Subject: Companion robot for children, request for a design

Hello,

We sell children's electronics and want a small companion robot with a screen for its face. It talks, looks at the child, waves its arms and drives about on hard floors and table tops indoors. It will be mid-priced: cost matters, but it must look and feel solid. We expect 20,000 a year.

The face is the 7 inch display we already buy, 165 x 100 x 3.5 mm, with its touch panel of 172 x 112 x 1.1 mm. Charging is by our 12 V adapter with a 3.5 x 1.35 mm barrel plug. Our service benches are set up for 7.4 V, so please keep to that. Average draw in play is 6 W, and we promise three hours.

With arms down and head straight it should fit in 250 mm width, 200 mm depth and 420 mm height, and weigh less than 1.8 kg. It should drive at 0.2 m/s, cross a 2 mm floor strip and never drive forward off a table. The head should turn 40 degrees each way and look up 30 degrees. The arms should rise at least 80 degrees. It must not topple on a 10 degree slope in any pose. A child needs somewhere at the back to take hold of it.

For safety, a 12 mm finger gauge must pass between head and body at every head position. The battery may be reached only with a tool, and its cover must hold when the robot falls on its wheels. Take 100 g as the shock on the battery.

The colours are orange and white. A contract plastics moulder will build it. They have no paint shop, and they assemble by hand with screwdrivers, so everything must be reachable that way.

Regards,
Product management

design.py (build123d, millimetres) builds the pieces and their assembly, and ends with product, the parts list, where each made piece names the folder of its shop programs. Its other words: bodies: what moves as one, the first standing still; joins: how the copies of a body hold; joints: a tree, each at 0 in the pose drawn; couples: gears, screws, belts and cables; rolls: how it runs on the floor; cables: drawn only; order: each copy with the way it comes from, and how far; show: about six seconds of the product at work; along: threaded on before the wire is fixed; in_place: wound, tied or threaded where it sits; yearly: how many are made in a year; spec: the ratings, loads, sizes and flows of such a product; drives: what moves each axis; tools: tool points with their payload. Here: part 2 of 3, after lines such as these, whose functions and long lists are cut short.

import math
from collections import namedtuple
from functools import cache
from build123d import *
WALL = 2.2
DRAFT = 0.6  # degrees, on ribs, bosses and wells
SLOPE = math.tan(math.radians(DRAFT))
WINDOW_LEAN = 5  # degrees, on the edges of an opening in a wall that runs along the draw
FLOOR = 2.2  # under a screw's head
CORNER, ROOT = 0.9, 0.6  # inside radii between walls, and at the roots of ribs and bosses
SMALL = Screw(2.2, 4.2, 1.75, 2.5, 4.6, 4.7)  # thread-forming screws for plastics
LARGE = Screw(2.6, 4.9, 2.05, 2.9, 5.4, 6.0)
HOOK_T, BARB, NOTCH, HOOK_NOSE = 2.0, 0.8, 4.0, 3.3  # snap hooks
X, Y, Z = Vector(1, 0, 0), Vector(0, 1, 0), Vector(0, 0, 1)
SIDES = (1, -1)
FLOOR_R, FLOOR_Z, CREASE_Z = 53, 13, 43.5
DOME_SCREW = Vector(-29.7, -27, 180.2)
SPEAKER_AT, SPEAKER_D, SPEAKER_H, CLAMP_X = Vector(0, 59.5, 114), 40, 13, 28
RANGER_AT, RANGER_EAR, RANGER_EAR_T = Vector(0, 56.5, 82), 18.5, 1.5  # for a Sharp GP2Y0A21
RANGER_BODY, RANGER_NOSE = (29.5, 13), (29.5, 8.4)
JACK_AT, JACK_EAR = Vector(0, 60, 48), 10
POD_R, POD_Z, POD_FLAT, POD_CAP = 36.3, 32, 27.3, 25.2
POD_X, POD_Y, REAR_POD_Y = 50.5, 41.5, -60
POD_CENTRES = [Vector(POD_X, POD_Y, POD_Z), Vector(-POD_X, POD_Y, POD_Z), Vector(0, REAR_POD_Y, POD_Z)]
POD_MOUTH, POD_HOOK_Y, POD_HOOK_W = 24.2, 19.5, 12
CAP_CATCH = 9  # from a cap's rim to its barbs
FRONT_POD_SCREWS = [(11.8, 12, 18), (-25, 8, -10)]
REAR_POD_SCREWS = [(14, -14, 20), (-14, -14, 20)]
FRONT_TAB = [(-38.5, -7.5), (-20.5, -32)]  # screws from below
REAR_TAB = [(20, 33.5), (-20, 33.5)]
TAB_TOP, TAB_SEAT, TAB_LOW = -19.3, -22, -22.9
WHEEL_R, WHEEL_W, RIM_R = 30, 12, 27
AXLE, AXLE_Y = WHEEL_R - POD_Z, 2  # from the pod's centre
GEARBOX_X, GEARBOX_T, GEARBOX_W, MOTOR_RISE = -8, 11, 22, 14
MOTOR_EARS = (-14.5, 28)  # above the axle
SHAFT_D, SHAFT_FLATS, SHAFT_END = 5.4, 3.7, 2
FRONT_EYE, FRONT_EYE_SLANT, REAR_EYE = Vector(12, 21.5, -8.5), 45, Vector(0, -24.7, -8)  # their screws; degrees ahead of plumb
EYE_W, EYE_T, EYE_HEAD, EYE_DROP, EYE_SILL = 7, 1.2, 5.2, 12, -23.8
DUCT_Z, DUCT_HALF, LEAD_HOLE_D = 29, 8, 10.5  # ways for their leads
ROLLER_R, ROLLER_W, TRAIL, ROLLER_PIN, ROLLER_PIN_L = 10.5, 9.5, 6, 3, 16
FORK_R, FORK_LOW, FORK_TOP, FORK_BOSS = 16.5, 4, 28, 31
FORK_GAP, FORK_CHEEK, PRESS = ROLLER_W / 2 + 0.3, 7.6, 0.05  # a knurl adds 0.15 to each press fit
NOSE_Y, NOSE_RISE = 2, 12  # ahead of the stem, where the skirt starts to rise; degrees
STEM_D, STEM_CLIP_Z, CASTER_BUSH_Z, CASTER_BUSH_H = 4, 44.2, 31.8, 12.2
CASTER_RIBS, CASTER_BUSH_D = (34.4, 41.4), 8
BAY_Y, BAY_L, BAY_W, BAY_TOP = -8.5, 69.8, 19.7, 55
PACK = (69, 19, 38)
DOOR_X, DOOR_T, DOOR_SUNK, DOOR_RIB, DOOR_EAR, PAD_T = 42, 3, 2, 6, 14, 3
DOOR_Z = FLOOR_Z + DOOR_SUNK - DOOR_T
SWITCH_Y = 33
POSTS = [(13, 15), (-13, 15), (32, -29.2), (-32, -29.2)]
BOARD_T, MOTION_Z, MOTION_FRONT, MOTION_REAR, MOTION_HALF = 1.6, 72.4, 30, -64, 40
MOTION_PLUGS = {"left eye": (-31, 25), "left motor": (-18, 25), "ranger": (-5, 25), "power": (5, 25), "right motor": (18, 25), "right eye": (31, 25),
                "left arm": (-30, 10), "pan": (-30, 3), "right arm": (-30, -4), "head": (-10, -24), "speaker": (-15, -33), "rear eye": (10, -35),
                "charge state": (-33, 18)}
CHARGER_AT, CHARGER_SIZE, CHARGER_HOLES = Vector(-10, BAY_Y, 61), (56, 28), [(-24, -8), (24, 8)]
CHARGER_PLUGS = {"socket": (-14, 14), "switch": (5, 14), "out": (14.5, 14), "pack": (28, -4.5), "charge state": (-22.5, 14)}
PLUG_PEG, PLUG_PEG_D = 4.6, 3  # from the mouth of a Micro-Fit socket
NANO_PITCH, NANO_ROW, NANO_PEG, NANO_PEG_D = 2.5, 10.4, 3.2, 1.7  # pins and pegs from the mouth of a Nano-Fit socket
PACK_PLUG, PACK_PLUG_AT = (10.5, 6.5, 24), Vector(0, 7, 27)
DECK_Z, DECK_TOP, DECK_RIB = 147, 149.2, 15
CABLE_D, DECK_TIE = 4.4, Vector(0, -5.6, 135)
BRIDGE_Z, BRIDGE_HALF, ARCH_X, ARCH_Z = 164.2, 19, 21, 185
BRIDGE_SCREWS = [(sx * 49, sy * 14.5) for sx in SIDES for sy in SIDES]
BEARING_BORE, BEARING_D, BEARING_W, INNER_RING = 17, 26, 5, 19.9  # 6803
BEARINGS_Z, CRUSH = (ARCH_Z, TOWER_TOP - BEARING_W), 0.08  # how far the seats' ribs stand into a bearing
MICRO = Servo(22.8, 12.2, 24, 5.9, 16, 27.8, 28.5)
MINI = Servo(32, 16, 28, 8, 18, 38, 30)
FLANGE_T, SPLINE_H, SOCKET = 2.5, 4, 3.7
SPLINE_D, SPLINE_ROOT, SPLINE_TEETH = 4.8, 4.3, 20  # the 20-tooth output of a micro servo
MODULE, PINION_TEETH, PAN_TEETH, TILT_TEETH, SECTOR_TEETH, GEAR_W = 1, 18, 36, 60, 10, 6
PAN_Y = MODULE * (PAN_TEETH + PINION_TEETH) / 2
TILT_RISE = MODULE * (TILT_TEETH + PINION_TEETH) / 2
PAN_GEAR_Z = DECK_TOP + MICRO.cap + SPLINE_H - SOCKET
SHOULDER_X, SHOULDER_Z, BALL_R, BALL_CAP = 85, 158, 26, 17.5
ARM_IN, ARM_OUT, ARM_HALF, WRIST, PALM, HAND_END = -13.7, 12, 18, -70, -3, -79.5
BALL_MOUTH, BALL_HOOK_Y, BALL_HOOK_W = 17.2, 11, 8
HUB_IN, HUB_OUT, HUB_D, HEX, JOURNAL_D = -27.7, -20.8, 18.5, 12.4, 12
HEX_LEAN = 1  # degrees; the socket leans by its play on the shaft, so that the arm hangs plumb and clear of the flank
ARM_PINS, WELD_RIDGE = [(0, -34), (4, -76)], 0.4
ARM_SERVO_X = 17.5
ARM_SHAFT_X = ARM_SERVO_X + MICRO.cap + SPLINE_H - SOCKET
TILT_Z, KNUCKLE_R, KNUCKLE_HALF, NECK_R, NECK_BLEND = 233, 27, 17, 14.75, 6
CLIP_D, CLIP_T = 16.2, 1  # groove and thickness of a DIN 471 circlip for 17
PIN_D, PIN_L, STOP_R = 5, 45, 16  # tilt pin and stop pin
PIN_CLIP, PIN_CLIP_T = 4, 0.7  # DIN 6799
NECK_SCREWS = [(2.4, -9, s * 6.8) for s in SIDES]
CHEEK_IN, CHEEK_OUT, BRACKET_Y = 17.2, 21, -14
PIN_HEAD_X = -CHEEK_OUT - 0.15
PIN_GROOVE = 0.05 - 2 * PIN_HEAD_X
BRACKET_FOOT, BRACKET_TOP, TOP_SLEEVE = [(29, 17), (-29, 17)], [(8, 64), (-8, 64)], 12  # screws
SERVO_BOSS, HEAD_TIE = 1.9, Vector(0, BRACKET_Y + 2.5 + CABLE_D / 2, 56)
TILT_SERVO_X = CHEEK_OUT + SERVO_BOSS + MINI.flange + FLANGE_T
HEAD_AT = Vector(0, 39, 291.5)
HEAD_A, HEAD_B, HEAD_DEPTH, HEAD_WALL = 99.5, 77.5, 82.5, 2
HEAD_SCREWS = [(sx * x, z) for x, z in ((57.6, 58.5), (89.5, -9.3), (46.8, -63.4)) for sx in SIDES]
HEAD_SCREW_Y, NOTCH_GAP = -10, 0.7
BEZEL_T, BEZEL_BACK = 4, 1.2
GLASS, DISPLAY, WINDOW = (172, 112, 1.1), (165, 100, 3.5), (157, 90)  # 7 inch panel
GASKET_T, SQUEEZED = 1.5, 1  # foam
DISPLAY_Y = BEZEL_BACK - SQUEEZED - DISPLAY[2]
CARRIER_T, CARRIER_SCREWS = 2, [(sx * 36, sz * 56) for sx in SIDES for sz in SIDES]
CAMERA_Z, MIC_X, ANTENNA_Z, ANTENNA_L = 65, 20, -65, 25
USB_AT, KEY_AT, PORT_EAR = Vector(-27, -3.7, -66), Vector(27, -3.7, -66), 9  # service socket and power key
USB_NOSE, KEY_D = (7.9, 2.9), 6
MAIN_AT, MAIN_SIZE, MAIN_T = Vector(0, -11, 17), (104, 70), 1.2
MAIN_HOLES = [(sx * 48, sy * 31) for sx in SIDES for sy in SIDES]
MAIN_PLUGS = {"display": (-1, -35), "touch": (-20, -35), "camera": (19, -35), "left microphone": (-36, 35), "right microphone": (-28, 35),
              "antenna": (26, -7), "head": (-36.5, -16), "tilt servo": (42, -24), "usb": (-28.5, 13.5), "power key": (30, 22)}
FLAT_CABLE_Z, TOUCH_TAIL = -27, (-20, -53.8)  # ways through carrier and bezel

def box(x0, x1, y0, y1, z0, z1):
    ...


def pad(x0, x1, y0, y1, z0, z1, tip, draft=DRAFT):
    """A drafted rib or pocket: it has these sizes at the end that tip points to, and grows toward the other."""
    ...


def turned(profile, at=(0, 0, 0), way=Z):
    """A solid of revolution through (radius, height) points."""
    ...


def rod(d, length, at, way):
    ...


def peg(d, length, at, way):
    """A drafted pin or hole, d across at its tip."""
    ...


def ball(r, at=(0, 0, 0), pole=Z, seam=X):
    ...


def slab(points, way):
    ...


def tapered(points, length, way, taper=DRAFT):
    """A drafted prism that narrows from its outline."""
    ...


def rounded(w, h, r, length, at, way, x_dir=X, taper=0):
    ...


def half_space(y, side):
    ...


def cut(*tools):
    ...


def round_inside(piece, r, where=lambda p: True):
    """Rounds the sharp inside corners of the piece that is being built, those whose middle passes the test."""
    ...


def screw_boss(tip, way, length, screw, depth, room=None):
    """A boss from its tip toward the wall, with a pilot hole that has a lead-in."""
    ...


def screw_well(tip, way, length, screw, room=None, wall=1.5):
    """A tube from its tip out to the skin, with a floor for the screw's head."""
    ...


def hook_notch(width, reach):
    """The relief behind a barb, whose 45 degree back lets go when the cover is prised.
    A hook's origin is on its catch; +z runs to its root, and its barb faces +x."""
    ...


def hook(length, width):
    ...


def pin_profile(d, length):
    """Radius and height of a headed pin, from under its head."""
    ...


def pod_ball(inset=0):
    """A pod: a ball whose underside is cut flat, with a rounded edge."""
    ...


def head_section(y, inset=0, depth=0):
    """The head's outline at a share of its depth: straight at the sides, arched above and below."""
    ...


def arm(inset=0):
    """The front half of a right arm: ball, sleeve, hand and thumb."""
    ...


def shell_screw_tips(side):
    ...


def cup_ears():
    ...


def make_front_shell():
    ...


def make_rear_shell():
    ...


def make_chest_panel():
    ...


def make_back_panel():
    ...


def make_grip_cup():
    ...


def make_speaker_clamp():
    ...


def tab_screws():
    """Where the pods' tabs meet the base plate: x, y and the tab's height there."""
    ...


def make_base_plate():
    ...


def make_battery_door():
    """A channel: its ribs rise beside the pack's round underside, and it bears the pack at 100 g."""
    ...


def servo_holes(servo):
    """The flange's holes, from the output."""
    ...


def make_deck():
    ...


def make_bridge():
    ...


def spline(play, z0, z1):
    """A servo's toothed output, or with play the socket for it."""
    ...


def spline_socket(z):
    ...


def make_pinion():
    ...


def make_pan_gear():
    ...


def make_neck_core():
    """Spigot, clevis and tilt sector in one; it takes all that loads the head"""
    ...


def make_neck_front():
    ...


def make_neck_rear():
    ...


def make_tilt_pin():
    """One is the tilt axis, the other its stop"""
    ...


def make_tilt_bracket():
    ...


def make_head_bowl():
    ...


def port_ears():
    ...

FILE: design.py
def make_bezel():
    with BuildPart() as bezel:
        extrude(Face(head_section(0.2, 0.1)), BEZEL_T - 0.2, dir=Y)
        fillet(bezel.faces().sort_by(Axis.Y)[-1].edges(), 3)
        # Lip inside the bowl
        extrude(Face(head_section(0.5, HEAD_WALL + 0.35)), 3, dir=-Y)
        cut(Solid.make_loft([head_section(BEZEL_BACK, HEAD_WALL + 2), head_section(-3, HEAD_WALL + 1.85)], ruled=True))
        round_inside(bezel, CORNER, lambda p: abs(p.Y - BEZEL_BACK) < 0.01)
        cut(rounded(GLASS[0] + 1, GLASS[1] + 1, 14.5, 2, Y * (BEZEL_T - GLASS[2] - 0.1), Y), rounded(*WINDOW, 2, 6, -Y, Y))
        cut(rounded(8, 2, 0.8, 6, (TOUCH_TAIL[0], -1, TOUCH_TAIL[1]), Y))
        for x, z in HEAD_SCREWS:
            screw_boss((x, HEAD_SCREW_Y, z), Y, BEZEL_BACK - HEAD_SCREW_Y + 0.5, SMALL, 10)
        for x, z in CARRIER_SCREWS:
            screw_boss((x, DISPLAY_Y, z), Y, BEZEL_BACK - DISPLAY_Y + 0.5, SMALL, 5.1)
        round_inside(bezel, ROOT, lambda p: abs(p.Y - BEZEL_BACK) < 0.01)
        # Pockets for camera and microphones
        add(box(-5.7, 5.7, BEZEL_BACK - 2.5, BEZEL_BACK + 0.5, CAMERA_Z - 5.7, CAMERA_Z + 5.7))
        cut(box(-4.35, 4.35, BEZEL_BACK - 3, BEZEL_BACK, CAMERA_Z - 4.35, CAMERA_Z + 4.35), rod(5.3, 5, Z * CAMERA_Z, Y))
        for s in SIDES:
            at = Vector(s * MIC_X, BEZEL_BACK, CAMERA_Z)
            add(rod(8.8, 3, at + Y * 0.5, -Y))
            cut(rod(6.1, 3, at, -Y), rod(2.5, 5, at - Y, Y))
        # Seats of the service socket and the power key
        for tip in port_ears():
            screw_boss(tip, Y, BEZEL_BACK - tip.Y + 0.5, SMALL, 5.5)
        cut(rounded(USB_NOSE[0] + 0.5, USB_NOSE[1] + 0.5, 1, 9, USB_AT, Y), rod(KEY_D + 0.5, 9, KEY_AT, Y))
    return bezel.part


def main_board_place():
    return Plane(MAIN_AT, X, -Y).location


def make_display_carrier():
    w, h, back = DISPLAY[0] + 0.4, DISPLAY[1] + 0.4, DISPLAY_Y - CARRIER_T
    with BuildPart() as carrier:
        add(rounded(w + 3.2, h + 3.2, 2, CARRIER_T + 3, Y * (DISPLAY_Y + 3), -Y, taper=DRAFT))
        cut(box(-w / 2, w / 2, DISPLAY_Y, 5, -h / 2, h / 2))
        for x, z in CARRIER_SCREWS:
            add(rounded(10, 12, 4, CARRIER_T, (x, DISPLAY_Y, z - math.copysign(2, z)), -Y, taper=3))
            cut(rod(SMALL.clear, 4, (x, back - 1, z), Y))
        for x, y in MAIN_HOLES:
            screw_boss(MAIN_AT + Vector(x, 0, y), Y, back - MAIN_AT.Y + 0.5, SMALL, 6.3)
        # Windows, which keep the head light and pass the display's flat cable, and stiffening ribs
        cut(rounded(84, 76, 6, 4, (0, back - 1, 4), Y), *(rounded(19, 84, 6, 4, (s * 65.5, back - 1, 0), Y) for s in SIDES))
        add([pad(s * 52, s * 53.4, back - 3, back + 0.5, -46, 46, -Y) for s in SIDES] + [pad(-52.5, 52.5, back - 2.8, back + 0.5, -39, -37.6, -Y)])
    return carrier.part


# Caps and arms


def cap_hook_places(rim, hook_y):
    return [Plane((0, s * hook_y, rim - CAP_CATCH), Y * s, Z).location for s in SIDES]


def cap_edge(r, rim):
    return math.sqrt(r * r - (rim + 0.65) ** 2)


def cap(r, rim, mouth, hook_y, width):
    """An orange cap about its ball's centre: a dome with a spigot and two hooks."""
    with BuildPart() as dome:
        add((ball(r) - ball(r - 2)) & rod(2 * cap_edge(r, rim), r, Z * (rim + 0.1), Z))
        add(turned([(mouth - 1.5, rim - 1.5), (mouth - 0.5, rim - 1.5), (mouth - 0.15, rim - 1), (mouth - 0.13, r), (mouth - 1.7, r)]) & ball(r - 1))
        for place in cap_hook_places(rim, hook_y):
            add((hook(20, width) - hook_notch(width, 2)).moved(place) & ball(r - 1))
    return dome.part


def cap_seat(r, rim, mouth, hook_y, width, side, way):
    """In a half that lies on that side: the mouth for a cap that faces way along x, and the ledge for its hook."""
    catch = rim - CAP_CATCH + 0.15
    cut(pad(way * rim, way * 50, -side * 2, side * 40, -40, 40, -Y * side), rod(2 * mouth, 6, X * way * (rim - 3), X * way))
    add(pad(way * catch, way * (catch + 1.5), side * (hook_y + 0.03 - BARB), side * r, -width / 2 - 1.5, width / 2 + 1.5, -Y * side) & ball(r - WALL / 2))


BALL_CAP_SIZES = (BALL_R, BALL_CAP, BALL_MOUTH, BALL_HOOK_Y, BALL_HOOK_W)
POD_CAP_SIZES = (POD_R, POD_CAP, POD_MOUTH, POD_HOOK_Y, POD_HOOK_W)


def make_shoulder_cap():
    return cap(*BALL_CAP_SIZES)


def make_pod_cap():
    return cap(*POD_CAP_SIZES)


def hexagon(flats, x0, x1):
    return slab([Vector(x0, 0, flats / math.sqrt(3)).rotate(Axis.X, 60 * k) for k in range(6)], X * (x1 - x0))


@cache
def arm_half():
    """Half an arm; the halves meet in a welded seam"""
    with BuildPart() as half:
        add(arm() - arm(WALL))
        cap_seat(*BALL_CAP_SIZES, 1, 1)
        # Hub, keyed to the shoulder shaft
        add(rod(HUB_D, HUB_OUT - HUB_IN - 0.5, X * HUB_IN, X) & half_space(0, 1))
        cut(hexagon(HEX + 0.1, HUB_IN - 1, HUB_OUT + 1).rotate(Axis(X * (HUB_OUT - 1.2), Y), HEX_LEAN))
    return half.part


def make_arm_socket_half():
    with BuildPart() as half:
        add(arm_half())
        for x, z in ARM_PINS:  # sockets
            add(peg(4.4, ARM_HALF, (x, 0, z), Y) & arm(WALL / 2))
            cut(turned([(0, -0.1), (1.45, -0.1), (1.05, 0.3), (1.05, 4), (0.95, 13), (0, 13)], (x, 0, z), Y))
    return half.part


def weld_ridges():
    """Energy directors of 90 degrees along the middle of the seam and beside the hub's hexagon; they melt in the weld"""
    outline = max(arm(WALL / 2).faces().filter_by(Plane.XZ).group_by(Axis.Y)[0], key=lambda face: face.area).outer_wire()
    r, hub = BALL_R - WALL / 2, (HUB_D / 2 + HEX / math.sqrt(3)) / 2
    on_ball = lambda *angles: Edge.make_three_point_arc(*(Vector(r, 0, 0).rotate(Axis.Y, -a) for a in angles))
    runs = [edge for edge in outline.edges() if edge.length > 3 and edge.center().Z < -BALL_R]
    runs += [on_ball(55, 105, 155), on_ball(205, 220, 238), *(Edge.make_line((HUB_IN, 0, s * hub), (HUB_OUT, 0, s * hub)) for s in SIDES)]
    ridges = []
    for run in runs:
        path = run.trim(0.6 / run.length, 1 - 0.6 / run.length)
        start, across = path @ 0, (path % 0).cross(Y) * (WELD_RIDGE + 0.1)
        ridges.append(Solid.sweep(Face(Wire.make_polygon([start + Y * 0.1 + across, start + Y * 0.1 - across, start - Y * WELD_RIDGE])), path))
    return ridges


def make_arm_pin_half():
    with BuildPart() as half:
        add(arm_half())
        add(weld_ridges())
        for x, z in ARM_PINS:  # pins that locate the weld
            add(peg(3, ARM_HALF, (x, 0, z), Y) & arm(WALL / 2))
            add(turned([(0, -0.5), (1, -0.5), (1, 2.6), (0.6, 3), (0, 3)], (x, 0, z), -Y))
        mirror(about=Plane.XZ, mode=Mode.REPLACE)
    return half.part


def make_shoulder_shaft():
    start, flange = ARM_SHAFT_X - SHOULDER_X, HUB_OUT
    r = JOURNAL_D / 2
    with BuildPart() as shaft:
        add(turned([(0, start), (r - 0.6, start), (r - 0.05, start + 0.6), (r + 0.05, HUB_IN + 0.5), (0, HUB_IN + 0.5)], way=X))
        add(tapered([Vector(flange, 0, (HEX + 0.06) / math.sqrt(3)).rotate(Axis.X, 60 * k) for k in range(6)], flange - HUB_IN - 0.2, -X))
        add(peg(HUB_D, 2, X * flange, X))
        cut(peg(7.6, 20, X * (start + GEAR_W), X), rod(2.3, 8, X * start, X), spline_socket(start).moved(Plane(Vector(), Z, X).location))
    return shaft.part


# Pods. Each is two halves that meet across its caps


def pod_half(side, tongue, caps):
    """Half a pod's shell with the tongue or the rebate of its lap, and seats for the caps that face those ways."""
    with BuildPart() as half:
        add((pod_ball() - pod_ball(WALL)) & half_space(0, side))
        if tongue:
            add((pod_ball(WALL / 2 + 0.1) - pod_ball(WALL)) & box(-40, 40, side * 0.5, -side * 1.5, -22, 40))
        else:
            cut(pod_ball(WALL / 2) & box(-40, 40, -side, side * 1.7, -22.3, 40))
        for way in caps:
            cap_seat(*POD_CAP_SIZES, side, way)
    return half.part


def pod_tab(outline, screws, side):
    """The foot that is screwed up to the base plate."""
    lean = 45 * SLOPE
    plate = slab([(-50, 0, TAB_TOP), (-50, side * 45, TAB_TOP - lean), (-50, side * 45, TAB_LOW + lean), (-50, 0, TAB_LOW)], X * 100)
    add((plate & slab([(x, y, -30) for x, y in outline], Z * 20)) - pod_ball(WALL / 2))
    cut(*tab_holes(screws, 4))


def tab_holes(screws, reach):
    return [turned([(0, -reach), (LARGE.well / 2, -reach), (LARGE.well / 2, 0), (LARGE.clear / 2, 0), (LARGE.clear / 2, 3), (0, 3)], (x, y, TAB_SEAT)) for x, y in screws]


def front_pod_openings(side):
    """Slot for the tyre; window for the motor and the leads; a shelf that keeps the edge sensor's lead off the tread."""
    top = AXLE + MOTOR_RISE
    add(pad(-DUCT_HALF, DUCT_HALF, side * 0.1, side * 25, DUCT_Z, DUCT_Z + 1.2, -Y * side) & pod_ball(WALL - 0.4))
    cut(pad(-WHEEL_W / 2 - 1.3, WHEEL_W / 2 + 1.3, -side * 2, AXLE_Y + side * 21.2, -30, -23, Y * side, WINDOW_LEAN))
    cut(pad(-40, GEARBOX_X - GEARBOX_T - 0.5, -side * 2, AXLE_Y + (13.5 if side > 0 else -8.2), top - 10.6, top + 10.6, Y * side))


@cache
def make_right_pod_rear():
    room = pod_ball(WALL / 2)
    with BuildPart() as half:
        add(pod_half(-1, True, [1]))
        pod_tab([(-20, 0), (-42.6, 0), (-42.3, -9.8), (-23.8, -36.2), (-16.2, -36.2), (-13, -20)], FRONT_TAB, -1)
        front_pod_openings(-1)
        for tip in FRONT_POD_SCREWS:
            screw_well(tip, -Y, 50, SMALL, room, 1.3)
        for z in MOTOR_EARS:
            # A rib carries the wheel's load from each boss to the wall
            tip = Vector(GEARBOX_X - GEARBOX_T / 2, AXLE_Y - 1, AXLE + z)
            add(pad(tip.X - 0.7, tip.X + 0.7, -35, -0.3, tip.Z, math.copysign(40, z), Y) & room)
            screw_boss(tip, -Y, 35, SMALL, 15 if z > 0 else 20, room)
    return half.part


@cache
def make_right_pod_front():
    room = pod_ball(WALL / 2)
    with BuildPart() as half:
        add(pod_half(1, False, [1]))
        front_pod_openings(1)
        for tip in FRONT_POD_SCREWS:
            screw_boss(tip, Y, 25, SMALL, 10, room)
        # Boss of the edge sensor, and a window that keeps its head upright and is open below for its beam
        screw_boss(FRONT_EYE + Y * EYE_T, Y, 20, SMALL, 8, room)
        top = FRONT_EYE.Z - EYE_DROP + EYE_W + 0.3
        cut(rounded(EYE_W + 0.5, top - EYE_SILL, 0.5, 16, (FRONT_EYE.X, FRONT_EYE.Y - 4, (top + EYE_SILL) / 2), Y, taper=-DRAFT))
    return half.part


def make_left_pod_rear():
    return make_right_pod_rear().mirror(Plane.YZ)


def make_left_pod_front():
    return make_right_pod_front().mirror(Plane.YZ)


def caster_seat(side):
    """A box of ribs that traps the caster's bush, and the fork's hole."""
    low, high = (z - POD_Z for z in CASTER_RIBS)
    hollow = rounded(12.4, high - low - 1.4, CORNER + 0.4, POD_R, Z * (low + high) / 2, Y * side, taper=DRAFT)
    add((pad(-7.6, 7.6, 0, side * POD_R, low - 0.7, high + 0.7, -Y * side) - hollow) & pod_ball(WALL / 2))
    cut(rod(CASTER_BUSH_D + 0.1, 15, Z * -2, Z), rod(2 * FORK_R + 5, 8, Z * -30, Z))


def on_pod_wall(p):
    return abs(p.length - POD_R + WALL) < 0.01


def make_rear_pod_outer():
    room = pod_ball(WALL / 2)
    with BuildPart() as half:
        add(pod_half(-1, False, SIDES))
        caster_seat(-1)
        for tip in REAR_POD_SCREWS:
            screw_boss(tip, -Y, 20, SMALL, 9, room)
        # Boss of the edge sensor, two ribs that keep it upright, and the window under its head
        screw_boss(REAR_EYE, -Y, 14, SMALL, 8, room)
        foot = REAR_EYE.Z - EYE_DROP
        add([pad(s * (EYE_W / 2 + 0.8), s * (EYE_W / 2 + 2), REAR_EYE.Y + 3, -35, foot + 1, foot + 5, Y) & room for s in SIDES])
        round_inside(half, ROOT, on_pod_wall)
        cut(pad(-EYE_W / 2 - 0.3, EYE_W / 2 + 0.3, REAR_EYE.Y + EYE_T, -15, -30, -22, -Y, WINDOW_LEAN))
    return half.part


def make_rear_pod_inner():
    with BuildPart() as half:
        add(pod_half(1, True, SIDES))
        pod_tab([(24.8, 10), (24.2, 37.5), (-24.2, 37.5), (-24.8, 10)], REAR_TAB, 1)
        caster_seat(1)
        for tip in REAR_POD_SCREWS:
            screw_well(tip, Y, 50, SMALL, pod_ball(WALL / 2), 1.3)
        round_inside(half, ROOT, on_pod_wall)
        round_inside(half, ROOT, lambda p: p.Y > 20 and TAB_LOW < p.Z < TAB_TOP and abs(p.length - POD_R) < 0.01)
        cut(peg(LEAD_HOLE_D, 20, (0, 15, 21), Y))  # passes the sensor's lead with its plug
    return half.part


# Wheels and caster


def tyre_key():
    return turned([(RIM_R - 1, -1.5), (RIM_R + 1.2, -1.2), (RIM_R + 1.2, 1.2), (RIM_R - 1, 1.5)]) - [box(RIM_R + 0.3, 30, -2, 2, -3, 3).rotate(Axis.Z, 60 * k) for k in range(6)]


def rim_outside():
    w = WHEEL_W / 2
    return turned([(0, -w), (RIM_R - 0.1, -w), (RIM_R, 0), (RIM_R - 0.1, w), (0, w)]) + tyre_key()


def make_wheel_hub():
    w = WHEEL_W / 2
    with BuildPart() as hub:
        add(rim_outside())
        for s in SIDES:
            cut(turned([(0, s * 1.1), (RIM_R - 2.3, s * 1.1), (RIM_R - 2.1, s * (w + 1)), (0, s * (w + 1))]))
            add([pad(3, RIM_R - 1.5, -0.6, 0.6, 0, s * 3.4, Z * s).rotate(Axis.Z, 60 * k) for k in range(6)])
        add(turned([(0, -w - 0.5), (4.7, -w - 0.5), (4.8, 0), (4.7, SHAFT_END + 1.8), (0, SHAFT_END + 1.8)]))
        round_inside(hub, ROOT, lambda p: math.hypot(p.X, p.Y) < RIM_R - 1 and abs(p.Z) < 3)
        flats = SHAFT_FLATS / 2 + 0.01
        cut(peg(SHAFT_D + 0.02, w + 1 + SHAFT_END, Z * SHAFT_END, -Z) & pad(-flats, flats, -4, 4, -w - 2, SHAFT_END + 0.1, Z), rod(2.3, 6, Vector(), Z))
        cut(turned([(0, -w - 0.6), (SHAFT_D / 2 + 0.5, -w - 0.6), (0, -w + 1.4)]))
    return hub.part


def make_tyre():
    """A nearly flat tread, so that the robot stands on the tyres' middles."""
    w, edge = WHEEL_W / 2, WHEEL_R - SLOPE * WHEEL_W / 2
    with BuildPart() as tyre:
        with BuildSketch(Plane.XZ) as section:
            with BuildLine():
                Polyline((WHEEL_R, 0), (edge, -w), (RIM_R - 1, -w), (RIM_R - 1, w), (edge, w), close=True)
            make_face()
            fillet(section.vertices().group_by(Axis.X)[1], 0.8)
        revolve(axis=Axis.Z)
        cut(rim_outside())
    return tyre.part


def roller_pin_holes(reach):
    """The pin's knurl bites in the right cheek, and its head passes the skirt; the left cheek locates its end."""
    holes = [((ROLLER_PIN - PRESS) / 2, ROLLER_PIN - 0.3, FORK_CHEEK), (ROLLER_PIN / 2 + 0.05, ROLLER_PIN / 2 + 0.3, 10)]
    return [turned([(0, 4), (r, 4), (r, step), (free, step), (free, reach), (0, reach)], (0, -TRAIL, ROLLER_R), X * s) for s, (r, free, step) in zip(SIDES, holes)]


def make_roller_pin():
    """Its knurl is not drawn"""
    with BuildPart() as pin:
        add(turned(pin_profile(ROLLER_PIN, ROLLER_PIN_L)))
    return pin.part


def fork_slot():
    return pad(-FORK_GAP, FORK_GAP, -20, -10, 0, FORK_TOP - 3, Z)


def fork_nose(reach=60):
    """The skirt's leading half rises like a ski, and rides up a sill"""
    rise = (reach - NOSE_Y) * math.tan(math.radians(NOSE_RISE))
    return slab([(-reach, NOSE_Y, FORK_LOW), (-reach, reach, FORK_LOW), (-reach, reach, FORK_LOW + rise)], X * 2 * reach)


def make_caster_fork():
    top = FORK_R - 0.7
    with BuildPart() as fork:
        add(turned([(FORK_R, FORK_LOW), (top, FORK_TOP), (0, FORK_TOP), (0, FORK_TOP - 2), (top - 2, FORK_TOP - 2), (FORK_R - 2, FORK_LOW)]))
        add([pad(s * (FORK_GAP + 0.1), s * FORK_CHEEK, -20, 20, FORK_LOW + 1, FORK_TOP - 1, -Z) & rod(2 * FORK_R - 3, 40, Vector(), Z) for s in SIDES])
        cut(fork_slot(), fork_nose())
        add(peg(9, FORK_BOSS - FORK_TOP + 1, Z * FORK_BOSS, -Z))
        cut(rod(STEM_D - PRESS, 10, Z * (FORK_TOP - 4), Z))
        cut(*roller_pin_holes(20))
    return fork.part


def make_caster_roller():
    w, bore, rim = ROLLER_W / 2, ROLLER_PIN / 2 + 0.1, ROLLER_R - 3
    with BuildPart() as roller:
        with BuildSketch(Plane.XZ):
            with BuildLine():
                for s in SIDES:
                    Polyline((bore, 0), (bore, s * (w - 0.3)), (bore + 0.3, s * w), (3.6, s * w), (3.7, s), (rim, s), (rim + 0.1, s * w), (ROLLER_R - 1.2, s * w))
                ThreePointArc((ROLLER_R - 1.2, w), (ROLLER_R, 0), (ROLLER_R - 1.2, -w))
            make_face()
        revolve(axis=Axis.Z)
    return roller.part


def stem_profile():
    """Radius and height of the headed stem, from under its head."""
    r, end = STEM_D / 2, STEM_CLIP_Z + 2.2 - FORK_TOP + 2
    return [(0, -1.3), (3.2, -1.3), (3.5, -1), (3.5, 0), (r, 0), (r, end - 0.4), (r - 0.4, end), (0, end)]


def make_caster_stem():
    with BuildPart() as stem:
        add(turned(stem_profile()))
        groove = STEM_CLIP_Z - FORK_TOP + 2
        cut(turned([(1.6, groove), (3, groove), (3, groove + 0.65), (1.6, groove + 0.65)]))  # for DIN 6799 3.2
    return stem.part


def make_caster_bush():
    bore, r = STEM_D / 2 + 0.1, CASTER_BUSH_D / 2
    low, high = (z + s * 0.85 - CASTER_BUSH_Z for z, s in zip(CASTER_RIBS, SIDES))
    with BuildPart() as bush:
        with BuildSketch(Plane.XZ):
            with BuildLine():
                Polyline((bore, 0.4), (bore + 0.4, 0), (r - 0.04, 0), (r, low), (r + 1.4, low), (r + 1.3, high), (r, high), (r - 0.04, CASTER_BUSH_H), (bore + SLOPE * CASTER_BUSH_H, CASTER_BUSH_H), close=True)
            make_face()
        revolve(axis=Axis.Z)
    return bush.part


# Foam and boards

GASKET_OUT, GASKET_IN = (DISPLAY[0], DISPLAY[1]), (WINDOW[0] + 1, WINDOW[1] + 1)
SPEAKER_GASKET = (SPEAKER_D, SPEAKER_D - 6)
BATTERY_PAD = (PACK[0] - 8, 12)


def make_display_gasket():
    with BuildPart() as gasket:
        with BuildSketch():
            RectangleRounded(*GASKET_OUT, 1)
            RectangleRounded(*GASKET_IN, 2, mode=Mode.SUBTRACT)
        extrude(amount=GASKET_T)
    return gasket.part


def make_speaker_gasket():
    with BuildPart() as gasket:
        with BuildSketch():
            Circle(SPEAKER_GASKET[0] / 2)
            Circle(SPEAKER_GASKET[1] / 2, mode=Mode.SUBTRACT)
        extrude(amount=GASKET_T)
    return gasket.part


def make_battery_pad():
    with BuildPart() as foam:
        with BuildSketch():
            RectangleRounded(*BATTERY_PAD, 2)
        extrude(amount=PAD_T)
    return foam.part


def corners_of(size):
    return [(sx * size[0] / 2, sy * size[1] / 2) for sx, sy in ((1, 1), (-1, 1), (-1, -1), (1, -1))]


MOTION_OUTLINE = [(s * x, y) for s in SIDES for x, y in [(8, MOTION_REAR), (MOTION_HALF, -44), (MOTION_HALF, MOTION_FRONT - 4), (MOTION_HALF - 4, MOTION_FRONT)][::s]]


def board(outline, holes, screw, thickness):
    with BuildPart() as laminate:
        with BuildSketch():
            Polygon(*outline, align=None)
            with Locations(*holes):
                Circle(screw.clear / 2, mode=Mode.SUBTRACT)
        extrude(amount=thickness)
    return laminate.part


def make_motion_board():
    return board(MOTION_OUTLINE, POSTS, LARGE, BOARD_T)


def make_charger_board():
    """With holes for the pegs of its power sockets."""
    with BuildPart() as laminate:
        add(board(corners_of(CHARGER_SIZE), CHARGER_HOLES, SMALL, BOARD_T))
        with Locations(*(Vector(CHARGER_PLUGS[plug]) - out * PLUG_PEG for plug, out in (("out", Y), ("pack", X)))):
            Hole(PLUG_PEG_D / 2)
        with Locations(*(Vector(CHARGER_PLUGS["switch"]) + (s * NANO_PITCH / 2, -NANO_PEG) for s in SIDES)):
            Hole(NANO_PEG_D / 2)
    return laminate.part


def make_main_board():
    return board(corners_of(MAIN_SIZE), MAIN_HOLES, SMALL, MAIN_T)




def pan_head(d, head, length, point):
    high = 0.44 * head
    with BuildPart() as screw:
        add(turned([(0, -length), (0.1 * d if point > d / 2 else 0.38 * d, -length), (d / 2, point - length), (d / 2, 0), (head / 2, 0), (head / 2, 0.55 * high), (0.33 * head, high), (0, high)]))
        cut(*(box(-a, a, -b, b, 0.3 * high, 2 * high) for a, b in ((0.26 * head, 0.06 * head), (0.06 * head, 0.26 * head))))
    return screw.part


def make_tapping_screw(screw, length):
    return pan_head(screw.d, screw.head, length, 0.8 * screw.d)


def make_output_screw():
    return pan_head(2, 4, 6, 0.24)


def make_cable_tie():
    """Drawn tight round the harness, on its axis, and a web behind it."""
    with BuildPart() as tie:
        add([rounded(7, CABLE_D + 4.6, 1.2, 2.5, (0, -1.25, -1.25), Z), box(-2.2, 2.2, CABLE_D / 2 + 0.5, CABLE_D / 2 + 3.8, -2.2, 2.2)])
        cut(rounded(5, CABLE_D + 2.6, 0.2, 6, (0, -1.25, -3), Z))
    return tie.part


def make_battery_plug():
    w, h, length = PACK_PLUG
    with BuildPart() as plug:
        add([rounded(w, h, 0.8, length * 0.6, Z * length * 0.4, Z), rounded(w - 2, h - 1.6, 0.5, length / 2, Vector(), Z)])
    return plug.part


def make_e_clip(groove, outside, t):
    with BuildPart() as clip:
        add(rod(outside, t, Vector(), Z))
        cut(rod(groove, 3, -Z, Z), slab([(-0.46 * groove, 0, -1), (0.46 * groove, 0, -1), (0.5 * groove, outside, -1), (-0.5 * groove, outside, -1)], Z * 3))
    return clip.part

def make_circlip():
    """DIN 471 for a shaft of 17, as it sits in its groove."""
    r = CLIP_D / 2
    with BuildPart() as clip:
        with BuildSketch():
            with Locations((-0.5, 0)):
                Circle(r + 1.8)
            with Locations((r + 1.4, 0)):
                RectangleRounded(4.8, 8.4, 1.5)
            Circle(r, mode=Mode.SUBTRACT)
            with Locations((r + 2, 0)):
                Rectangle(8, 1.6, mode=Mode.SUBTRACT)
            with Locations(*((r + 1.8, s * 2.5) for s in SIDES)):
                Circle(0.85, mode=Mode.SUBTRACT)
        extrude(amount=CLIP_T)
    return clip.part


def make_wave_washer():
    """Three waves, pressed down from 1.8 to the gap between the pan gear and the lower bearing."""
    t, gap = 0.3, BEARINGS_Z[0] - PAN_GEAR_Z - GEAR_W
    wave = lambda r: Edge.make_spline([Vector(r, 0, (gap - t) * (1 + math.cos(math.radians(3 * a))) / 2).rotate(Axis.Z, a) for a in range(0, 360, 10)], periodic=True)
    with BuildPart() as washer:
        add(Solid.extrude(Face.make_surface_from_curves(wave(BEARING_BORE / 2 + 0.1), wave(10.5)), Z * t))
    return washer.part


def make_bearing_inner():
    r, out, w = BEARING_BORE / 2, INNER_RING / 2, BEARING_W
    return turned([(r, 0.3), (r + 0.3, 0), (out, 0), (out, w), (r + 0.3, w), (r, w - 0.3)])


def make_bearing_outer():
    """With its balls and shields"""
    r, out, w = INNER_RING / 2 + 0.1, BEARING_D / 2, BEARING_W
    half = [(r, 0.3), (out - 1.3, 0.3), (out - 1.3, 0), (out - 0.3, 0), (out, 0.3)]
    return turned(half + [(x, w - z) for x, z in half[::-1]])


def make_thrust_washer():
    return turned([(2.15, 0), (4.5, 0), (4.5, 0.8), (2.15, 0.8)])


def make_servo(servo):
    w, near, far = servo.width / 2, -servo.offset, servo.length - servo.offset
    ear = (servo.holes - servo.length) / 2 + 2.2
    with BuildPart() as case:
        add([box(near, far, -w, w, 0, servo.height), box(near - ear, far + ear, -w, w, servo.flange, servo.flange + FLANGE_T)])
        add([rod(11.6, servo.cap - 1, Z, Z), rod(6, servo.cap - 2.5, (7, 0, 1), Z)])
        cut(rod(SPLINE_D + 0.1, 5, Z * (servo.cap - 4), Z), rod(9.2, 2.1, Z * (servo.cap - 4), Z), *(rod(2.4, 5, (x, 0, servo.flange - 1), Z) for x in servo_holes(servo)))
    return case.part


def make_servo_output():
    with BuildPart() as output:
        add([rod(9, 2, Z * -3.95, Z), rod(SPLINE_D, 3.2, Z * -3, Z), spline(0, 0.2, SPLINE_H)])
        cut(rod(2, 6, Z * (SPLINE_H - 5), Z))
    return output.part


def make_gearmotor():
    """About the axle, for the right wheel."""
    back, w = GEARBOX_X - GEARBOX_T, GEARBOX_W / 2
    with BuildPart() as unit:
        add(rounded(GEARBOX_W, 35, 7, GEARBOX_T, (back, 0, MOTOR_RISE / 2 + 0.2), X, Y))
        add([rod(8, 1, X * GEARBOX_X, X), rod(20, 25, (back, 0, MOTOR_RISE), -X) & box(-60, 0, -7.5, 7.5, -10, 40), rod(14, 4, (back - 25, 0, MOTOR_RISE), -X)])
        add(box(back + 2, GEARBOX_X - 2, -1, 1, MOTOR_EARS[0] - 2.6, MOTOR_EARS[1] + 2.3))
        cut(rod(SHAFT_D + 0.06, 11, X * (back + 2), X), rod(12.2, 3.1, X * (back + 4), X), *(rod(2.4, 4, (back + GEARBOX_T / 2, -2, z), Y) for z in MOTOR_EARS))
    return unit.part


def make_gearmotor_shaft():
    start = GEARBOX_X - GEARBOX_T + 2.05
    with BuildPart() as shaft:
        add([rod(SHAFT_D, SHAFT_END - start, Z * start, Z), rod(12, 3, Z * (start + 2), Z)])
        cut(*(box(s * SHAFT_FLATS / 2, s * 4, -4, 4, GEARBOX_X + 1.1, 5) for s in SIDES), rod(2, 7, Z * (SHAFT_END - 6), Z))
    return shaft.part


def make_edge_sensor(slant):
    """A board on one screw, with a head whose two lenses look toward -y, and slant degrees toward +z."""
    w, front = EYE_W / 2, EYE_T + EYE_HEAD
    beam = (-Y).rotate(Axis.X, -slant)
    lens = Vector(0, (EYE_HEAD - 0.6) / 2 * math.tan(math.radians(slant)) - EYE_DROP, front - (EYE_HEAD - 0.6) / 2)
    with BuildPart() as sensor:
        add(box(-w, w, -EYE_DROP, EYE_W - EYE_DROP, EYE_T, front))
        if slant:
            split(bisect_by=Plane(lens, X, beam), keep=Keep.BOTTOM)
        add(box(-w - 0.5, w + 0.5, -EYE_DROP + 1, 4, 0, EYE_T))
        cut(rod(2.4, 4, -Z, Z), *(rod(2.6, 1, lens + X * s * 1.7 - beam * 0.3, beam) for s in SIDES))
    return sensor.part


def make_ranger():
    """Sharp GP2Y0A21, about the front of its ears."""
    w, h = RANGER_BODY
    with BuildPart() as sensor:
        add([rounded(2 * RANGER_EAR + 7.5, 7.5, 3.7, RANGER_EAR_T, Vector(), -Z), box(-w / 2, w / 2, -h / 2, h / 2, -RANGER_EAR_T, 4.8)])
        add([rounded(*RANGER_NOSE, 0.5, 12, Vector(), Z), box(-5, 5, h / 2, h / 2 + 5.9, -RANGER_EAR_T, 3.3)])
        cut(*(rod(3.2, 4, (s * RANGER_EAR, 0, -3), Z) for s in SIDES), *(rod(6, 2, (s * 10, 0, 11.3), Z) for s in SIDES))
    return sensor.part


def port_flange():
    return rounded(2 * PORT_EAR + 6, 7, 3, 1.6, Vector(), -Z) - [rod(2.4, 4, (s * PORT_EAR, 0, -3), Z) for s in SIDES]


def make_usb_socket():
    face = BEZEL_T - USB_AT.Y - 0.1
    with BuildPart() as socket:
        add([port_flange(), rounded(*USB_NOSE, 0.8, face, Vector(), Z), box(-4, 4, -2.5, 2.5, -4.5, -1)])
        cut(rounded(6.9, 1.85, 0.5, 6, Z * (face - 5), Z))  # takes a USB micro-B plug
    return socket.part


def make_power_key():
    with BuildPart() as key:
        add([port_flange(), box(-3, 3, -3, 3, 0, 3.5), rod(KEY_D, BEZEL_T - KEY_AT.Y - 3, Z * 3.5, Z), box(-3, 3, -2, 2, -3.5, -1)])
    return key.part


def make_charging_socket():
    with BuildPart() as socket:
        add([rounded(2 * JACK_EAR + 6, 7, 3, 1.6, Vector(), -Z), rod(6, 9.7, Vector(), Z), box(-3.5, 3.5, -3.4, 3.4, -5, -1)])
        cut(turned([(0.65, 1), (1.9, 1), (1.9, 11), (0, 11), (0, 8), (0.65, 8)]))  # takes a 3.5 x 1.35 barrel plug
        cut(*(rod(2.4, 4, (s * JACK_EAR, 0, -3), Z) for s in SIDES))
    return socket.part


def make_speaker():
    r = SPEAKER_D / 2
    return turned([(0, -2.5), (6, -3.5), (r - 3, -0.8), (r - 3, 0), (r, 0), (r, -3), (12, -7), (11, -7), (11, -SPEAKER_H), (0, -SPEAKER_H)])


def make_switch():
    with BuildPart() as switch:
        add([box(-10.5, 10.5, -7.5, 7.5, 0, 2), box(-9.5, 9.5, -6.35, 6.35, -11, 0), slab([(-8.3, -5, 2), (8.3, -5, 2), (8.3, -5, 5.1), (-8.3, -5, 3)], Y * 10)])
        for s in SIDES:
            add([box(s * 3.1, s * 3.9, -2.4, 2.4, -17.1, -11), slab([(s * 9.4, -3, -WALL - 0.05), (s * 10.1, -3, -WALL - 0.05), (s * 9.4, -3, -8)], Y * 6)])
    return switch.part


def make_battery():
    pack = rounded(PACK[1], PACK[2], 9, PACK[0], (-PACK[0] / 2, 0, PACK[2] / 2), X, Y)
    return pack.fillet(1, pack.faces().filter_by(Axis.X).edges())


def make_display():
    return rounded(*DISPLAY[:2], 0.5, DISPLAY[2], Vector(), Z)


def make_touch_glass():
    return rounded(*GLASS[:2], 14, GLASS[2], Vector(), Z)


def make_camera():
    with BuildPart() as camera:
        add([box(-4.25, 4.25, -4.25, 4.25, -4.5, 0), rod(5, 2.6, Vector(), Z)])
    return camera.part


def make_microphone():
    return turned([(0, -3.5), (3, -3.5), (3, 0), (1, 0), (1, -0.6), (0, -0.6)])


def make_antenna():
    return rounded(ANTENNA_L, 8, 1, 0.4, Vector(), Z)


# Places


def place(at, way=Z, across=None):
    return Plane(origin=at, x_dir=across, z_dir=way).location


TILT_AT, CASTER_AT = Z * TILT_Z, Vector(0, REAR_POD_Y, 0)
ROLLER_AT = CASTER_AT + Vector(0, -TRAIL, ROLLER_R)
PAN_SERVO_AT, TILT_SERVO_AT = Vector(0, PAN_Y, DECK_TOP), Vector(TILT_SERVO_X, 0, TILT_Z + TILT_RISE)
PAN_OUTPUT = place(PAN_SERVO_AT + Z * MICRO.cap, Z, X)
TILT_OUTPUT = place(TILT_SERVO_AT - X * MINI.cap, -X, Z) * Rot(0, 0, 180 / PINION_TEETH)
ON_OUTPUT = SPLINE_H - SOCKET


def shoulder(s):
    return Vector(s * SHOULDER_X, 0, SHOULDER_Z)


def arm_output(s):
    return place((s * (ARM_SERVO_X + MICRO.cap), 0, SHOULDER_Z), X * s, Z)


def axle(s):
    return Vector(s * POD_X, POD_Y + AXLE_Y, WHEEL_R)


def in_pod(s, p):
    p = Vector(p)
    return Vector(s * (POD_X + p.X), POD_Y + p.Y, POD_Z + p.Z)


def turned_round(s):
    return Rot(0, 0, 0 if s > 0 else 180)


# Thread-forming screws by job: size, length, the way they go in, and the seats of their heads
SCREWS = {
    "charger": (SMALL, 6.5, -Z, [CHARGER_AT + Vector(x, y, BOARD_T) for x, y in CHARGER_HOLES]),
    "carrier": (SMALL, 6.5, Y, [HEAD_AT + Vector(x, DISPLAY_Y - CARRIER_T, z) for x, z in CARRIER_SCREWS]),
    "main board": (SMALL, 6.5, Y, [HEAD_AT + MAIN_AT + Vector(x, -MAIN_T, z) for x, z in MAIN_HOLES]),
    "ports": (SMALL, 6.5, Y, [HEAD_AT + p - Y * 1.6 for p in port_ears()]),
    "socket": (SMALL, 6.5, Y, [JACK_AT + Vector(s * JACK_EAR, -1.6, 0) for s in SIDES]),
    "right eye": (SMALL, 6.5, Y, [in_pod(1, FRONT_EYE)]),
    "left eye": (SMALL, 6.5, Y, [in_pod(-1, FRONT_EYE)]),
    "rear eye": (SMALL, 6.5, -Y, [POD_CENTRES[2] + REAR_EYE + Y * EYE_T]),
    "head": (SMALL, 8, Y, [HEAD_AT + Vector(x, HEAD_SCREW_Y - FLOOR, z) for x, z in HEAD_SCREWS]),
    "pan servo": (SMALL, 8, -Z, [PAN_SERVO_AT + Vector(x, 0, MICRO.flange + FLANGE_T) for x in servo_holes(MICRO)]),
    "tilt servo": (SMALL, 8, -X, [TILT_SERVO_AT + Vector(-MINI.flange, 0, z) for z in servo_holes(MINI)]),
    "neck": (SMALL, 8, -Y, [TILT_AT + Vector(p) + Y * FLOOR for p in NECK_SCREWS]),
    "clamp": (SMALL, 8, Y, [SPEAKER_AT + Vector(s * CLAMP_X, -SPEAKER_H - FLOOR, 0) for s in SIDES]),
    "cup": (SMALL, 8, Y, [p - Y * FLOOR for p in cup_ears()]),
    "dome": (SMALL, 8, Y, [DOME_SCREW - Y * FLOOR]),
    "right motor": (SMALL, 8, -Y, [in_pod(1, (GEARBOX_X - GEARBOX_T / 2, AXLE_Y + 1, AXLE + z)) for z in MOTOR_EARS]),
    "left motor": (SMALL, 8, -Y, [in_pod(-1, (GEARBOX_X - GEARBOX_T / 2, AXLE_Y + 1, AXLE + z)) for z in MOTOR_EARS]),
    "right pod": (SMALL, 8, Y, [in_pod(1, p) - Y * FLOOR for p in FRONT_POD_SCREWS]),
    "left pod": (SMALL, 8, Y, [in_pod(-1, p) - Y * FLOOR for p in FRONT_POD_SCREWS]),
    "rear pod": (SMALL, 8, -Y, [POD_CENTRES[2] + Vector(p) + Y * FLOOR for p in REAR_POD_SCREWS]),
    "bridge": (LARGE, 8, -Z, [Vector(x, y, BRIDGE_Z + WALL) for x, y in BRIDGE_SCREWS]),
    "bracket foot": (LARGE, 8, -Y, [TILT_AT + Vector(x, BRACKET_Y + 2.4, z) for x, z in BRACKET_FOOT]),
    "bracket top": (LARGE, 22, -Y, [TILT_AT + Vector(x, BRACKET_Y + 2.4, z) for x, z in BRACKET_TOP]),
    "ranger": (LARGE, 8, Y, [RANGER_AT + Vector(s * RANGER_EAR, -RANGER_EAR_T, 0) for s in SIDES]),
    "front tabs": (LARGE, 8, Z, [Vector(p.X, p.Y, POD_Z + TAB_SEAT) for p in tab_screws() if p.Y > 0]),
    "rear tab": (LARGE, 8, Z, [Vector(p.X, p.Y, POD_Z + TAB_SEAT) for p in tab_screws() if p.Y < 0]),
    "door": (LARGE, 10, Z, [Vector(s * DOOR_X, BAY_Y, DOOR_Z) for s in SIDES]),
    "deck": (LARGE, 10, Z, [Vector(x, y, MOTION_Z - FLOOR) for x, y in POSTS]),
    "shells": (LARGE, 10, Y, [p - Y * FLOOR for p in shell_screw_tips(-1)]),
}


def screw_seats(size, length):
    return [(job, place(p, -way)) for job, (s, l, way, seats) in SCREWS.items() if (s, l) == (size, length) for p in seats]


def screw_copies(size, length):
    screw = make_tapping_screw(size, length)
    return [seat * screw for _, seat in screw_seats(size, length)]


def screws(*jobs):
    return [f"Screw {SCREWS[job][0].d}x{SCREWS[job][1]}-{k + 1}" for job in jobs for k, (j, _) in enumerate(screw_seats(*SCREWS[job][:2])) if j == job]


if __name__ == "__main__":
    pod_cap, shoulder_cap, pinion, eye = make_pod_cap(), make_shoulder_cap(), make_pinion(), make_edge_sensor(FRONT_EYE_SLANT)
    micro_servo, output, output_screw, microphone = make_servo(MICRO), make_servo_output(), make_output_screw(), make_microphone()
    socket_half, pin_half, shoulder_shaft = make_arm_socket_half(), make_arm_pin_half(), make_shoulder_shaft()
    gearmotor, gearmotor_shaft, hub, tyre = make_gearmotor(), make_gearmotor_shaft(), make_wheel_hub(), make_tyre()
    tilt_pin, pin_clip, tie = make_tilt_pin(), make_e_clip(PIN_CLIP, 9, PIN_CLIP_T), make_cable_tie()
    bearing_outer, bearing_inner = make_bearing_outer(), make_bearing_inner()
    outputs = [arm_output(1), arm_output(-1), PAN_OUTPUT]
    assembly = Compound(children=[
        Location() * make_base_plate(),  # Base plate-1
        Location() * make_front_shell(),  # Front shell-1
        Location() * make_rear_shell(),  # Rear shell-1
        Location() * make_chest_panel(),  # Chest panel-1
        Location() * make_back_panel(),  # Back panel-1
        Location() * make_grip_cup(),  # Grip cup-1
        Location() * make_deck(),  # Deck-1
        Location() * make_bridge(),  # Bridge-1
        *[Location((0, 0, z)) * bearing_outer for z in BEARINGS_Z],  # Neck bearing outer
        *[Location((0, 0, z)) * bearing_inner for z in BEARINGS_Z],  # Neck bearing inner
        Location((0, BAY_Y, DOOR_Z)) * make_battery_door(),  # Battery door-1
        Location((0, BAY_Y, DOOR_Z + DOOR_T)) * make_battery_pad(),  # Battery pad-1
        Location((0, BAY_Y, BAY_TOP - PACK[2])) * make_battery(),  # Battery-1
        Location(PACK_PLUG_AT) * make_battery_plug(),  # Battery plug-1
        place((0, SWITCH_Y, FLOOR_Z), -Z, Y) * make_switch(),  # Main switch-1
        Location(CHARGER_AT) * make_charger_board(),  # Charger board-1
        Location((0, 0, MOTION_Z)) * make_motion_board(),  # Motion board-1
        place(SPEAKER_AT, Y, X) * make_speaker(),  # Speaker-1
        place(SPEAKER_AT, Y, X) * make_speaker_gasket(),  # Speaker gasket-1
        place(SPEAKER_AT - Y * SPEAKER_H, Y, X) * make_speaker_clamp(),  # Speaker clamp-1
        place(RANGER_AT, Y, X) * make_ranger(),  # Range sensor-1
        place(JACK_AT, Y, X) * make_charging_socket(),  # Charging socket-1
        *[place((s * ARM_SERVO_X, 0, SHOULDER_Z), X * s, -Y) * micro_servo for s in SIDES],  # Micro servo
        Location(PAN_SERVO_AT) * micro_servo,  # Micro servo-3
        *[at * output for at in outputs],  # Micro servo output
        *[at * Pos(0, 0, ON_OUTPUT) * pinion for at in (PAN_OUTPUT, TILT_OUTPUT)],  # Pinion
        *[at * Pos(0, 0, ON_OUTPUT + GEAR_W) * output_screw for at in (*outputs, TILT_OUTPUT)],  # Output screw
        *[place(axle(s) + X * s * (SHAFT_END + 1.8), X * s) * output_screw for s in SIDES],  # Output screw
        Location(TILT_AT) * make_neck_front(),  # Neck front-1
        Location(TILT_AT) * make_neck_rear(),  # Neck rear-1
        Location((0, 0, PAN_GEAR_Z)) * make_pan_gear(),  # Pan gear-1
        Location((0, 0, PAN_GEAR_Z + GEAR_W)) * make_wave_washer(),  # Wave washer-1
        Location((0, 0, PAN_GEAR_Z - CLIP_T)) * make_circlip(),  # Neck clip-1
        Location(TILT_AT) * make_neck_core(),  # Neck core-1
        *[place(TILT_AT + Vector(PIN_HEAD_X, 0, z), X) * tilt_pin for z in (0, STOP_R)],  # Tilt pin
        *[place(TILT_AT + Vector(PIN_HEAD_X + PIN_GROOVE + 0.02, 0, z), X, Z) * pin_clip for z in (0, STOP_R)],  # Tilt clip
        *[Location(at) * tie for at in (DECK_TIE, TILT_AT + HEAD_TIE)],  # Cable tie
        Location(TILT_AT) * make_tilt_bracket(),  # Tilt bracket-1
        place(TILT_SERVO_AT, -X, Z) * make_servo(MINI),  # Tilt servo-1
        TILT_OUTPUT * output,  # Tilt servo output-1
        Location(HEAD_AT) * make_head_bowl(),  # Head bowl-1
        Location(HEAD_AT) * make_bezel(),  # Bezel-1
        place(HEAD_AT + Y * (BEZEL_T - GLASS[2]), Y, X) * make_touch_glass(),  # Touch glass-1
        place(HEAD_AT + Y * (BEZEL_BACK - SQUEEZED), Y, X) * make_display_gasket(),  # Display gasket-1
        place(HEAD_AT + Y * DISPLAY_Y, Y, X) * make_display(),  # Display-1
        Location(HEAD_AT) * make_display_carrier(),  # Display carrier-1
        Location(HEAD_AT) * main_board_place() * make_main_board(),  # Main board-1
        place(HEAD_AT + Vector(0, BEZEL_BACK, CAMERA_Z), Y, X) * make_camera(),  # Camera-1
        *[place(HEAD_AT + Vector(s * MIC_X, BEZEL_BACK, CAMERA_Z), Y, X) * microphone for s in SIDES],  # Microphone
        place(HEAD_AT + Vector(0, BEZEL_BACK, ANTENNA_Z), -Y, X) * make_antenna(),  # Antenna-1
        place(HEAD_AT + USB_AT, Y, X) * make_usb_socket(),  # USB socket-1
        place(HEAD_AT + KEY_AT, Y, X) * make_power_key(),  # Power key-1
        *[Location(shoulder(s)) * turned_round(s) * socket_half for s in SIDES],  # Arm socket half
        *[Location(shoulder(s)) * turned_round(s) * pin_half for s in SIDES],  # Arm pin half
        *[Location(shoulder(s)) * turned_round(s) * shoulder_shaft for s in SIDES],  # Shoulder shaft
        *[place(shoulder(s), X * s, Z) * shoulder_cap for s in SIDES],  # Shoulder cap
        Location(POD_CENTRES[0]) * make_right_pod_rear(),  # Right pod rear-1
        Location(POD_CENTRES[0]) * make_right_pod_front(),  # Right pod front-1
        Location(POD_CENTRES[1]) * make_left_pod_rear(),  # Left pod rear-1
        Location(POD_CENTRES[1]) * make_left_pod_front(),  # Left pod front-1
        Location(POD_CENTRES[2]) * make_rear_pod_outer(),  # Rear pod outer-1
        Location(POD_CENTRES[2]) * make_rear_pod_inner(),  # Rear pod inner-1
        *[place(POD_CENTRES[k], X * s, Z) * pod_cap for k, s in ((0, 1), (1, -1), (2, 1), (2, -1))],  # Pod cap
        *[Location(axle(s)) * turned_round(s) * gearmotor for s in SIDES],  # Gearmotor
        *[place(axle(s), X * s, Z) * gearmotor_shaft for s in SIDES],  # Gearmotor shaft
        *[place(axle(s), X * s, Z) * hub for s in SIDES],  # Wheel hub
        *[place(axle(s), X * s, Z) * tyre for s in SIDES],  # Tyre
        *[place(in_pod(s, FRONT_EYE), Y, -X) * eye for s in SIDES],  # Edge sensor
        place(POD_CENTRES[2] + REAR_EYE, Y, -X) * make_edge_sensor(0),  # Rear edge sensor-1
        Location(CASTER_AT) * make_caster_fork(),  # Caster fork-1
        Location(CASTER_AT + Z * (FORK_TOP - 2)) * make_caster_stem(),  # Caster stem-1
        Location(CASTER_AT + Z * FORK_BOSS) * make_thrust_washer(),  # Thrust washer-1
        Location(CASTER_AT + Z * CASTER_BUSH_Z) * make_caster_bush(),  # Caster bush-1
        Location(CASTER_AT + Z * (STEM_CLIP_Z + 0.02)) * make_e_clip(3.2, 7, 0.6),  # Caster clip-1
        place(ROLLER_AT, X) * make_caster_roller(),  # Caster roller-1
        place(ROLLER_AT + X * FORK_CHEEK, -X) * make_roller_pin(),  # Roller pin-1
        *screw_copies(SMALL, 6.5),  # Screw 2.2x6.5
        *screw_copies(SMALL, 8),  # Screw 2.2x8
        *screw_copies(LARGE, 8),  # Screw 2.6x8
        *screw_copies(LARGE, 10),  # Screw 2.6x10
        *screw_copies(LARGE, 22),  # Screw 2.6x22
    ])


# Cables


def cable(d, colour, corners, bodies="frame"):
    """Straight runs between corners, which are rounded to 3.1 diameters. bodies: one for all, or one for each corner."""
    corners = [Vector(p) for p in corners]
    bodies = [bodies] * len(corners) if isinstance(bodies, str) else bodies
    ways = [(b - a).normalized() for a, b in zip(corners, corners[1:])]
    through = [(bodies[0], corners[0], ways[0])]
    for body, corner, before, after in zip(bodies[1:], corners[1:], ways, ways[1:]):
        reach = 3.1 * d * math.tan(math.radians(before.get_angle(after)) / 2)
        through += [(body, corner - before * reach, before), (body, corner + after * reach, after)]
    through.append((bodies[-1], corners[-1], ways[-1]))
    return {"d": d, "finish": f"{colour} rubber", "through": [[body, [round(v, 2) for v in p], [round(v, 3) for v in way]] for body, p, way in through]}


def ribbon(d, colours, corners, body="frame", row=X):
    """Cores side by side; at the last corner they lie along their plug's row of pins."""
    corners = [Vector(p) for p in corners][::-1]
    ways = [(b - a).normalized() for a, b in zip(corners, corners[1:])]
    across = (row - ways[0] * row.dot(ways[0])).normalized()
    offsets = [across]
    for before, after in zip(ways, ways[1:]):
        mitre = across.dot(after) / (1 + before.dot(after))
        offsets.append(across - before * mitre)
        across -= (before + after) * mitre
    offsets.append(across)
    return [cable(d, colour, [p + o * d * (k - (len(colours) - 1) / 2) for p, o in zip(corners, offsets)][::-1], body) for k, colour in enumerate(colours)]


def down_to(plug, z):
    """From the height z down into a plug of the motion board."""
    return [(*MOTION_PLUGS[plug], z), (*MOTION_PLUGS[plug], MOTION_Z + BOARD_T + 1)]


def charger_plug(plug, out):
    return CHARGER_AT + Vector(*CHARGER_PLUGS[plug], BOARD_T + 3) + out


def main_plug(plug, above, along=0):
    """About the head's origin."""
    x, z = MAIN_PLUGS[plug]
    return MAIN_AT + Vector(x, -MAIN_T - above, z + along)


def in_head(*corners):
    return [HEAD_AT + Vector(p) for p in corners]


PAIR, SERVO_LEAD, SENSOR_LEAD = ("red", "black"), ("brown", "red", "orange"), ("red", "black", "white")
MOTOR_LEAD, USB_LEAD = ("yellow", "green", "blue", "black", "red", "white"), ("red", "white", "green", "black")
POWER_D, SWITCH_LEAD_D = 1.6, 1.5  # AWG 18 and 20


def side_cables(s, side):
    over_tyre = [(11, 20, 11), (9.5, 8, 11), (9.5, 4, DUCT_Z + 2.1), (-11, 4, DUCT_Z + 2.1), (-14, 16, 19), (-24, 13.2, 14)]
    eye = [in_pod(s, p) for p in (FRONT_EYE + Vector(0, 0.6, 3.8), *over_tyre, (-40, 12.6, 14), (-40, 12.6, 26))]
    microphone = in_head((s * MIC_X, -2, CAMERA_Z), (s * MIC_X, -15 - s, CAMERA_Z), main_plug(f"{side} microphone", 1.5, 10), main_plug(f"{side} microphone", 1.5, -3))
    return [
        *ribbon(0.9, MOTOR_LEAD, [(s * 5.5, 44, 50), (s * 5.5, 44, 57), (s * 18, 43, 68), (s * 18, 43, 92), *down_to(f"{side} motor", 92)]),
        *ribbon(0.8, SENSOR_LEAD, [*eye, (s * 31, 36, 74), (s * 31, 36, 88), *down_to(f"{side} eye", 88)]),
        *ribbon(1, SERVO_LEAD, [(s * (ARM_SERVO_X + 0.5), 2, SHOULDER_Z), (s * 5, 2, SHOULDER_Z), (s * 5, 2, 130 - s * 6), *down_to(f"{side} arm", 100)]),
        *ribbon(0.6, PAIR, microphone, "head"),
        cable(SWITCH_LEAD_D, "red", [(0, SWITCH_Y + s * 3.5, FLOOR_Z + 16.5), (0, SWITCH_Y + s * 3.5, 65 + s), *(charger_plug("switch", (s * NANO_PITCH / 2, y, 0)) for y in (12, -5))]),
    ]


REAR_EYE_LEAD = [POD_CENTRES[2] + p for p in (REAR_EYE + Vector(3, 0.6, 3.5), (10.5, -23, -0.5), (10.5, -14, 12.5), (0, 6, 21), (0, 34, 21))]
# This loop lets the rear pod hang 60 out while its plug goes up into the socket under the motion board
REAR_EYE_LOOP = [(-21, -27, 56), (-28, -43, 62), (-14, -42, 67), (-1, -31, 60), (*MOTION_PLUGS["rear eye"], 60), (*MOTION_PLUGS["rear eye"], MOTION_Z - 1)]
# A bow in the knuckle, in front of the pins, is the slack that the head takes up when it looks up
HARNESS = [*down_to("head", 100)[::-1], DECK_TIE - Z * 13, DECK_TIE + Z * 17, (0, 0, 168), (-4, 0, 210), (-4, 19, 232), (-4, 3, 258),
           TILT_AT + HEAD_TIE - Z * 9, TILT_AT + HEAD_TIE + Z * 23, (-12, 2, 326), (MAIN_PLUGS["head"][0], -2, 318), *in_head(main_plug("head", 28), main_plug("head", 1))]
PACK_COLOURS = ("black", "yellow", "red")
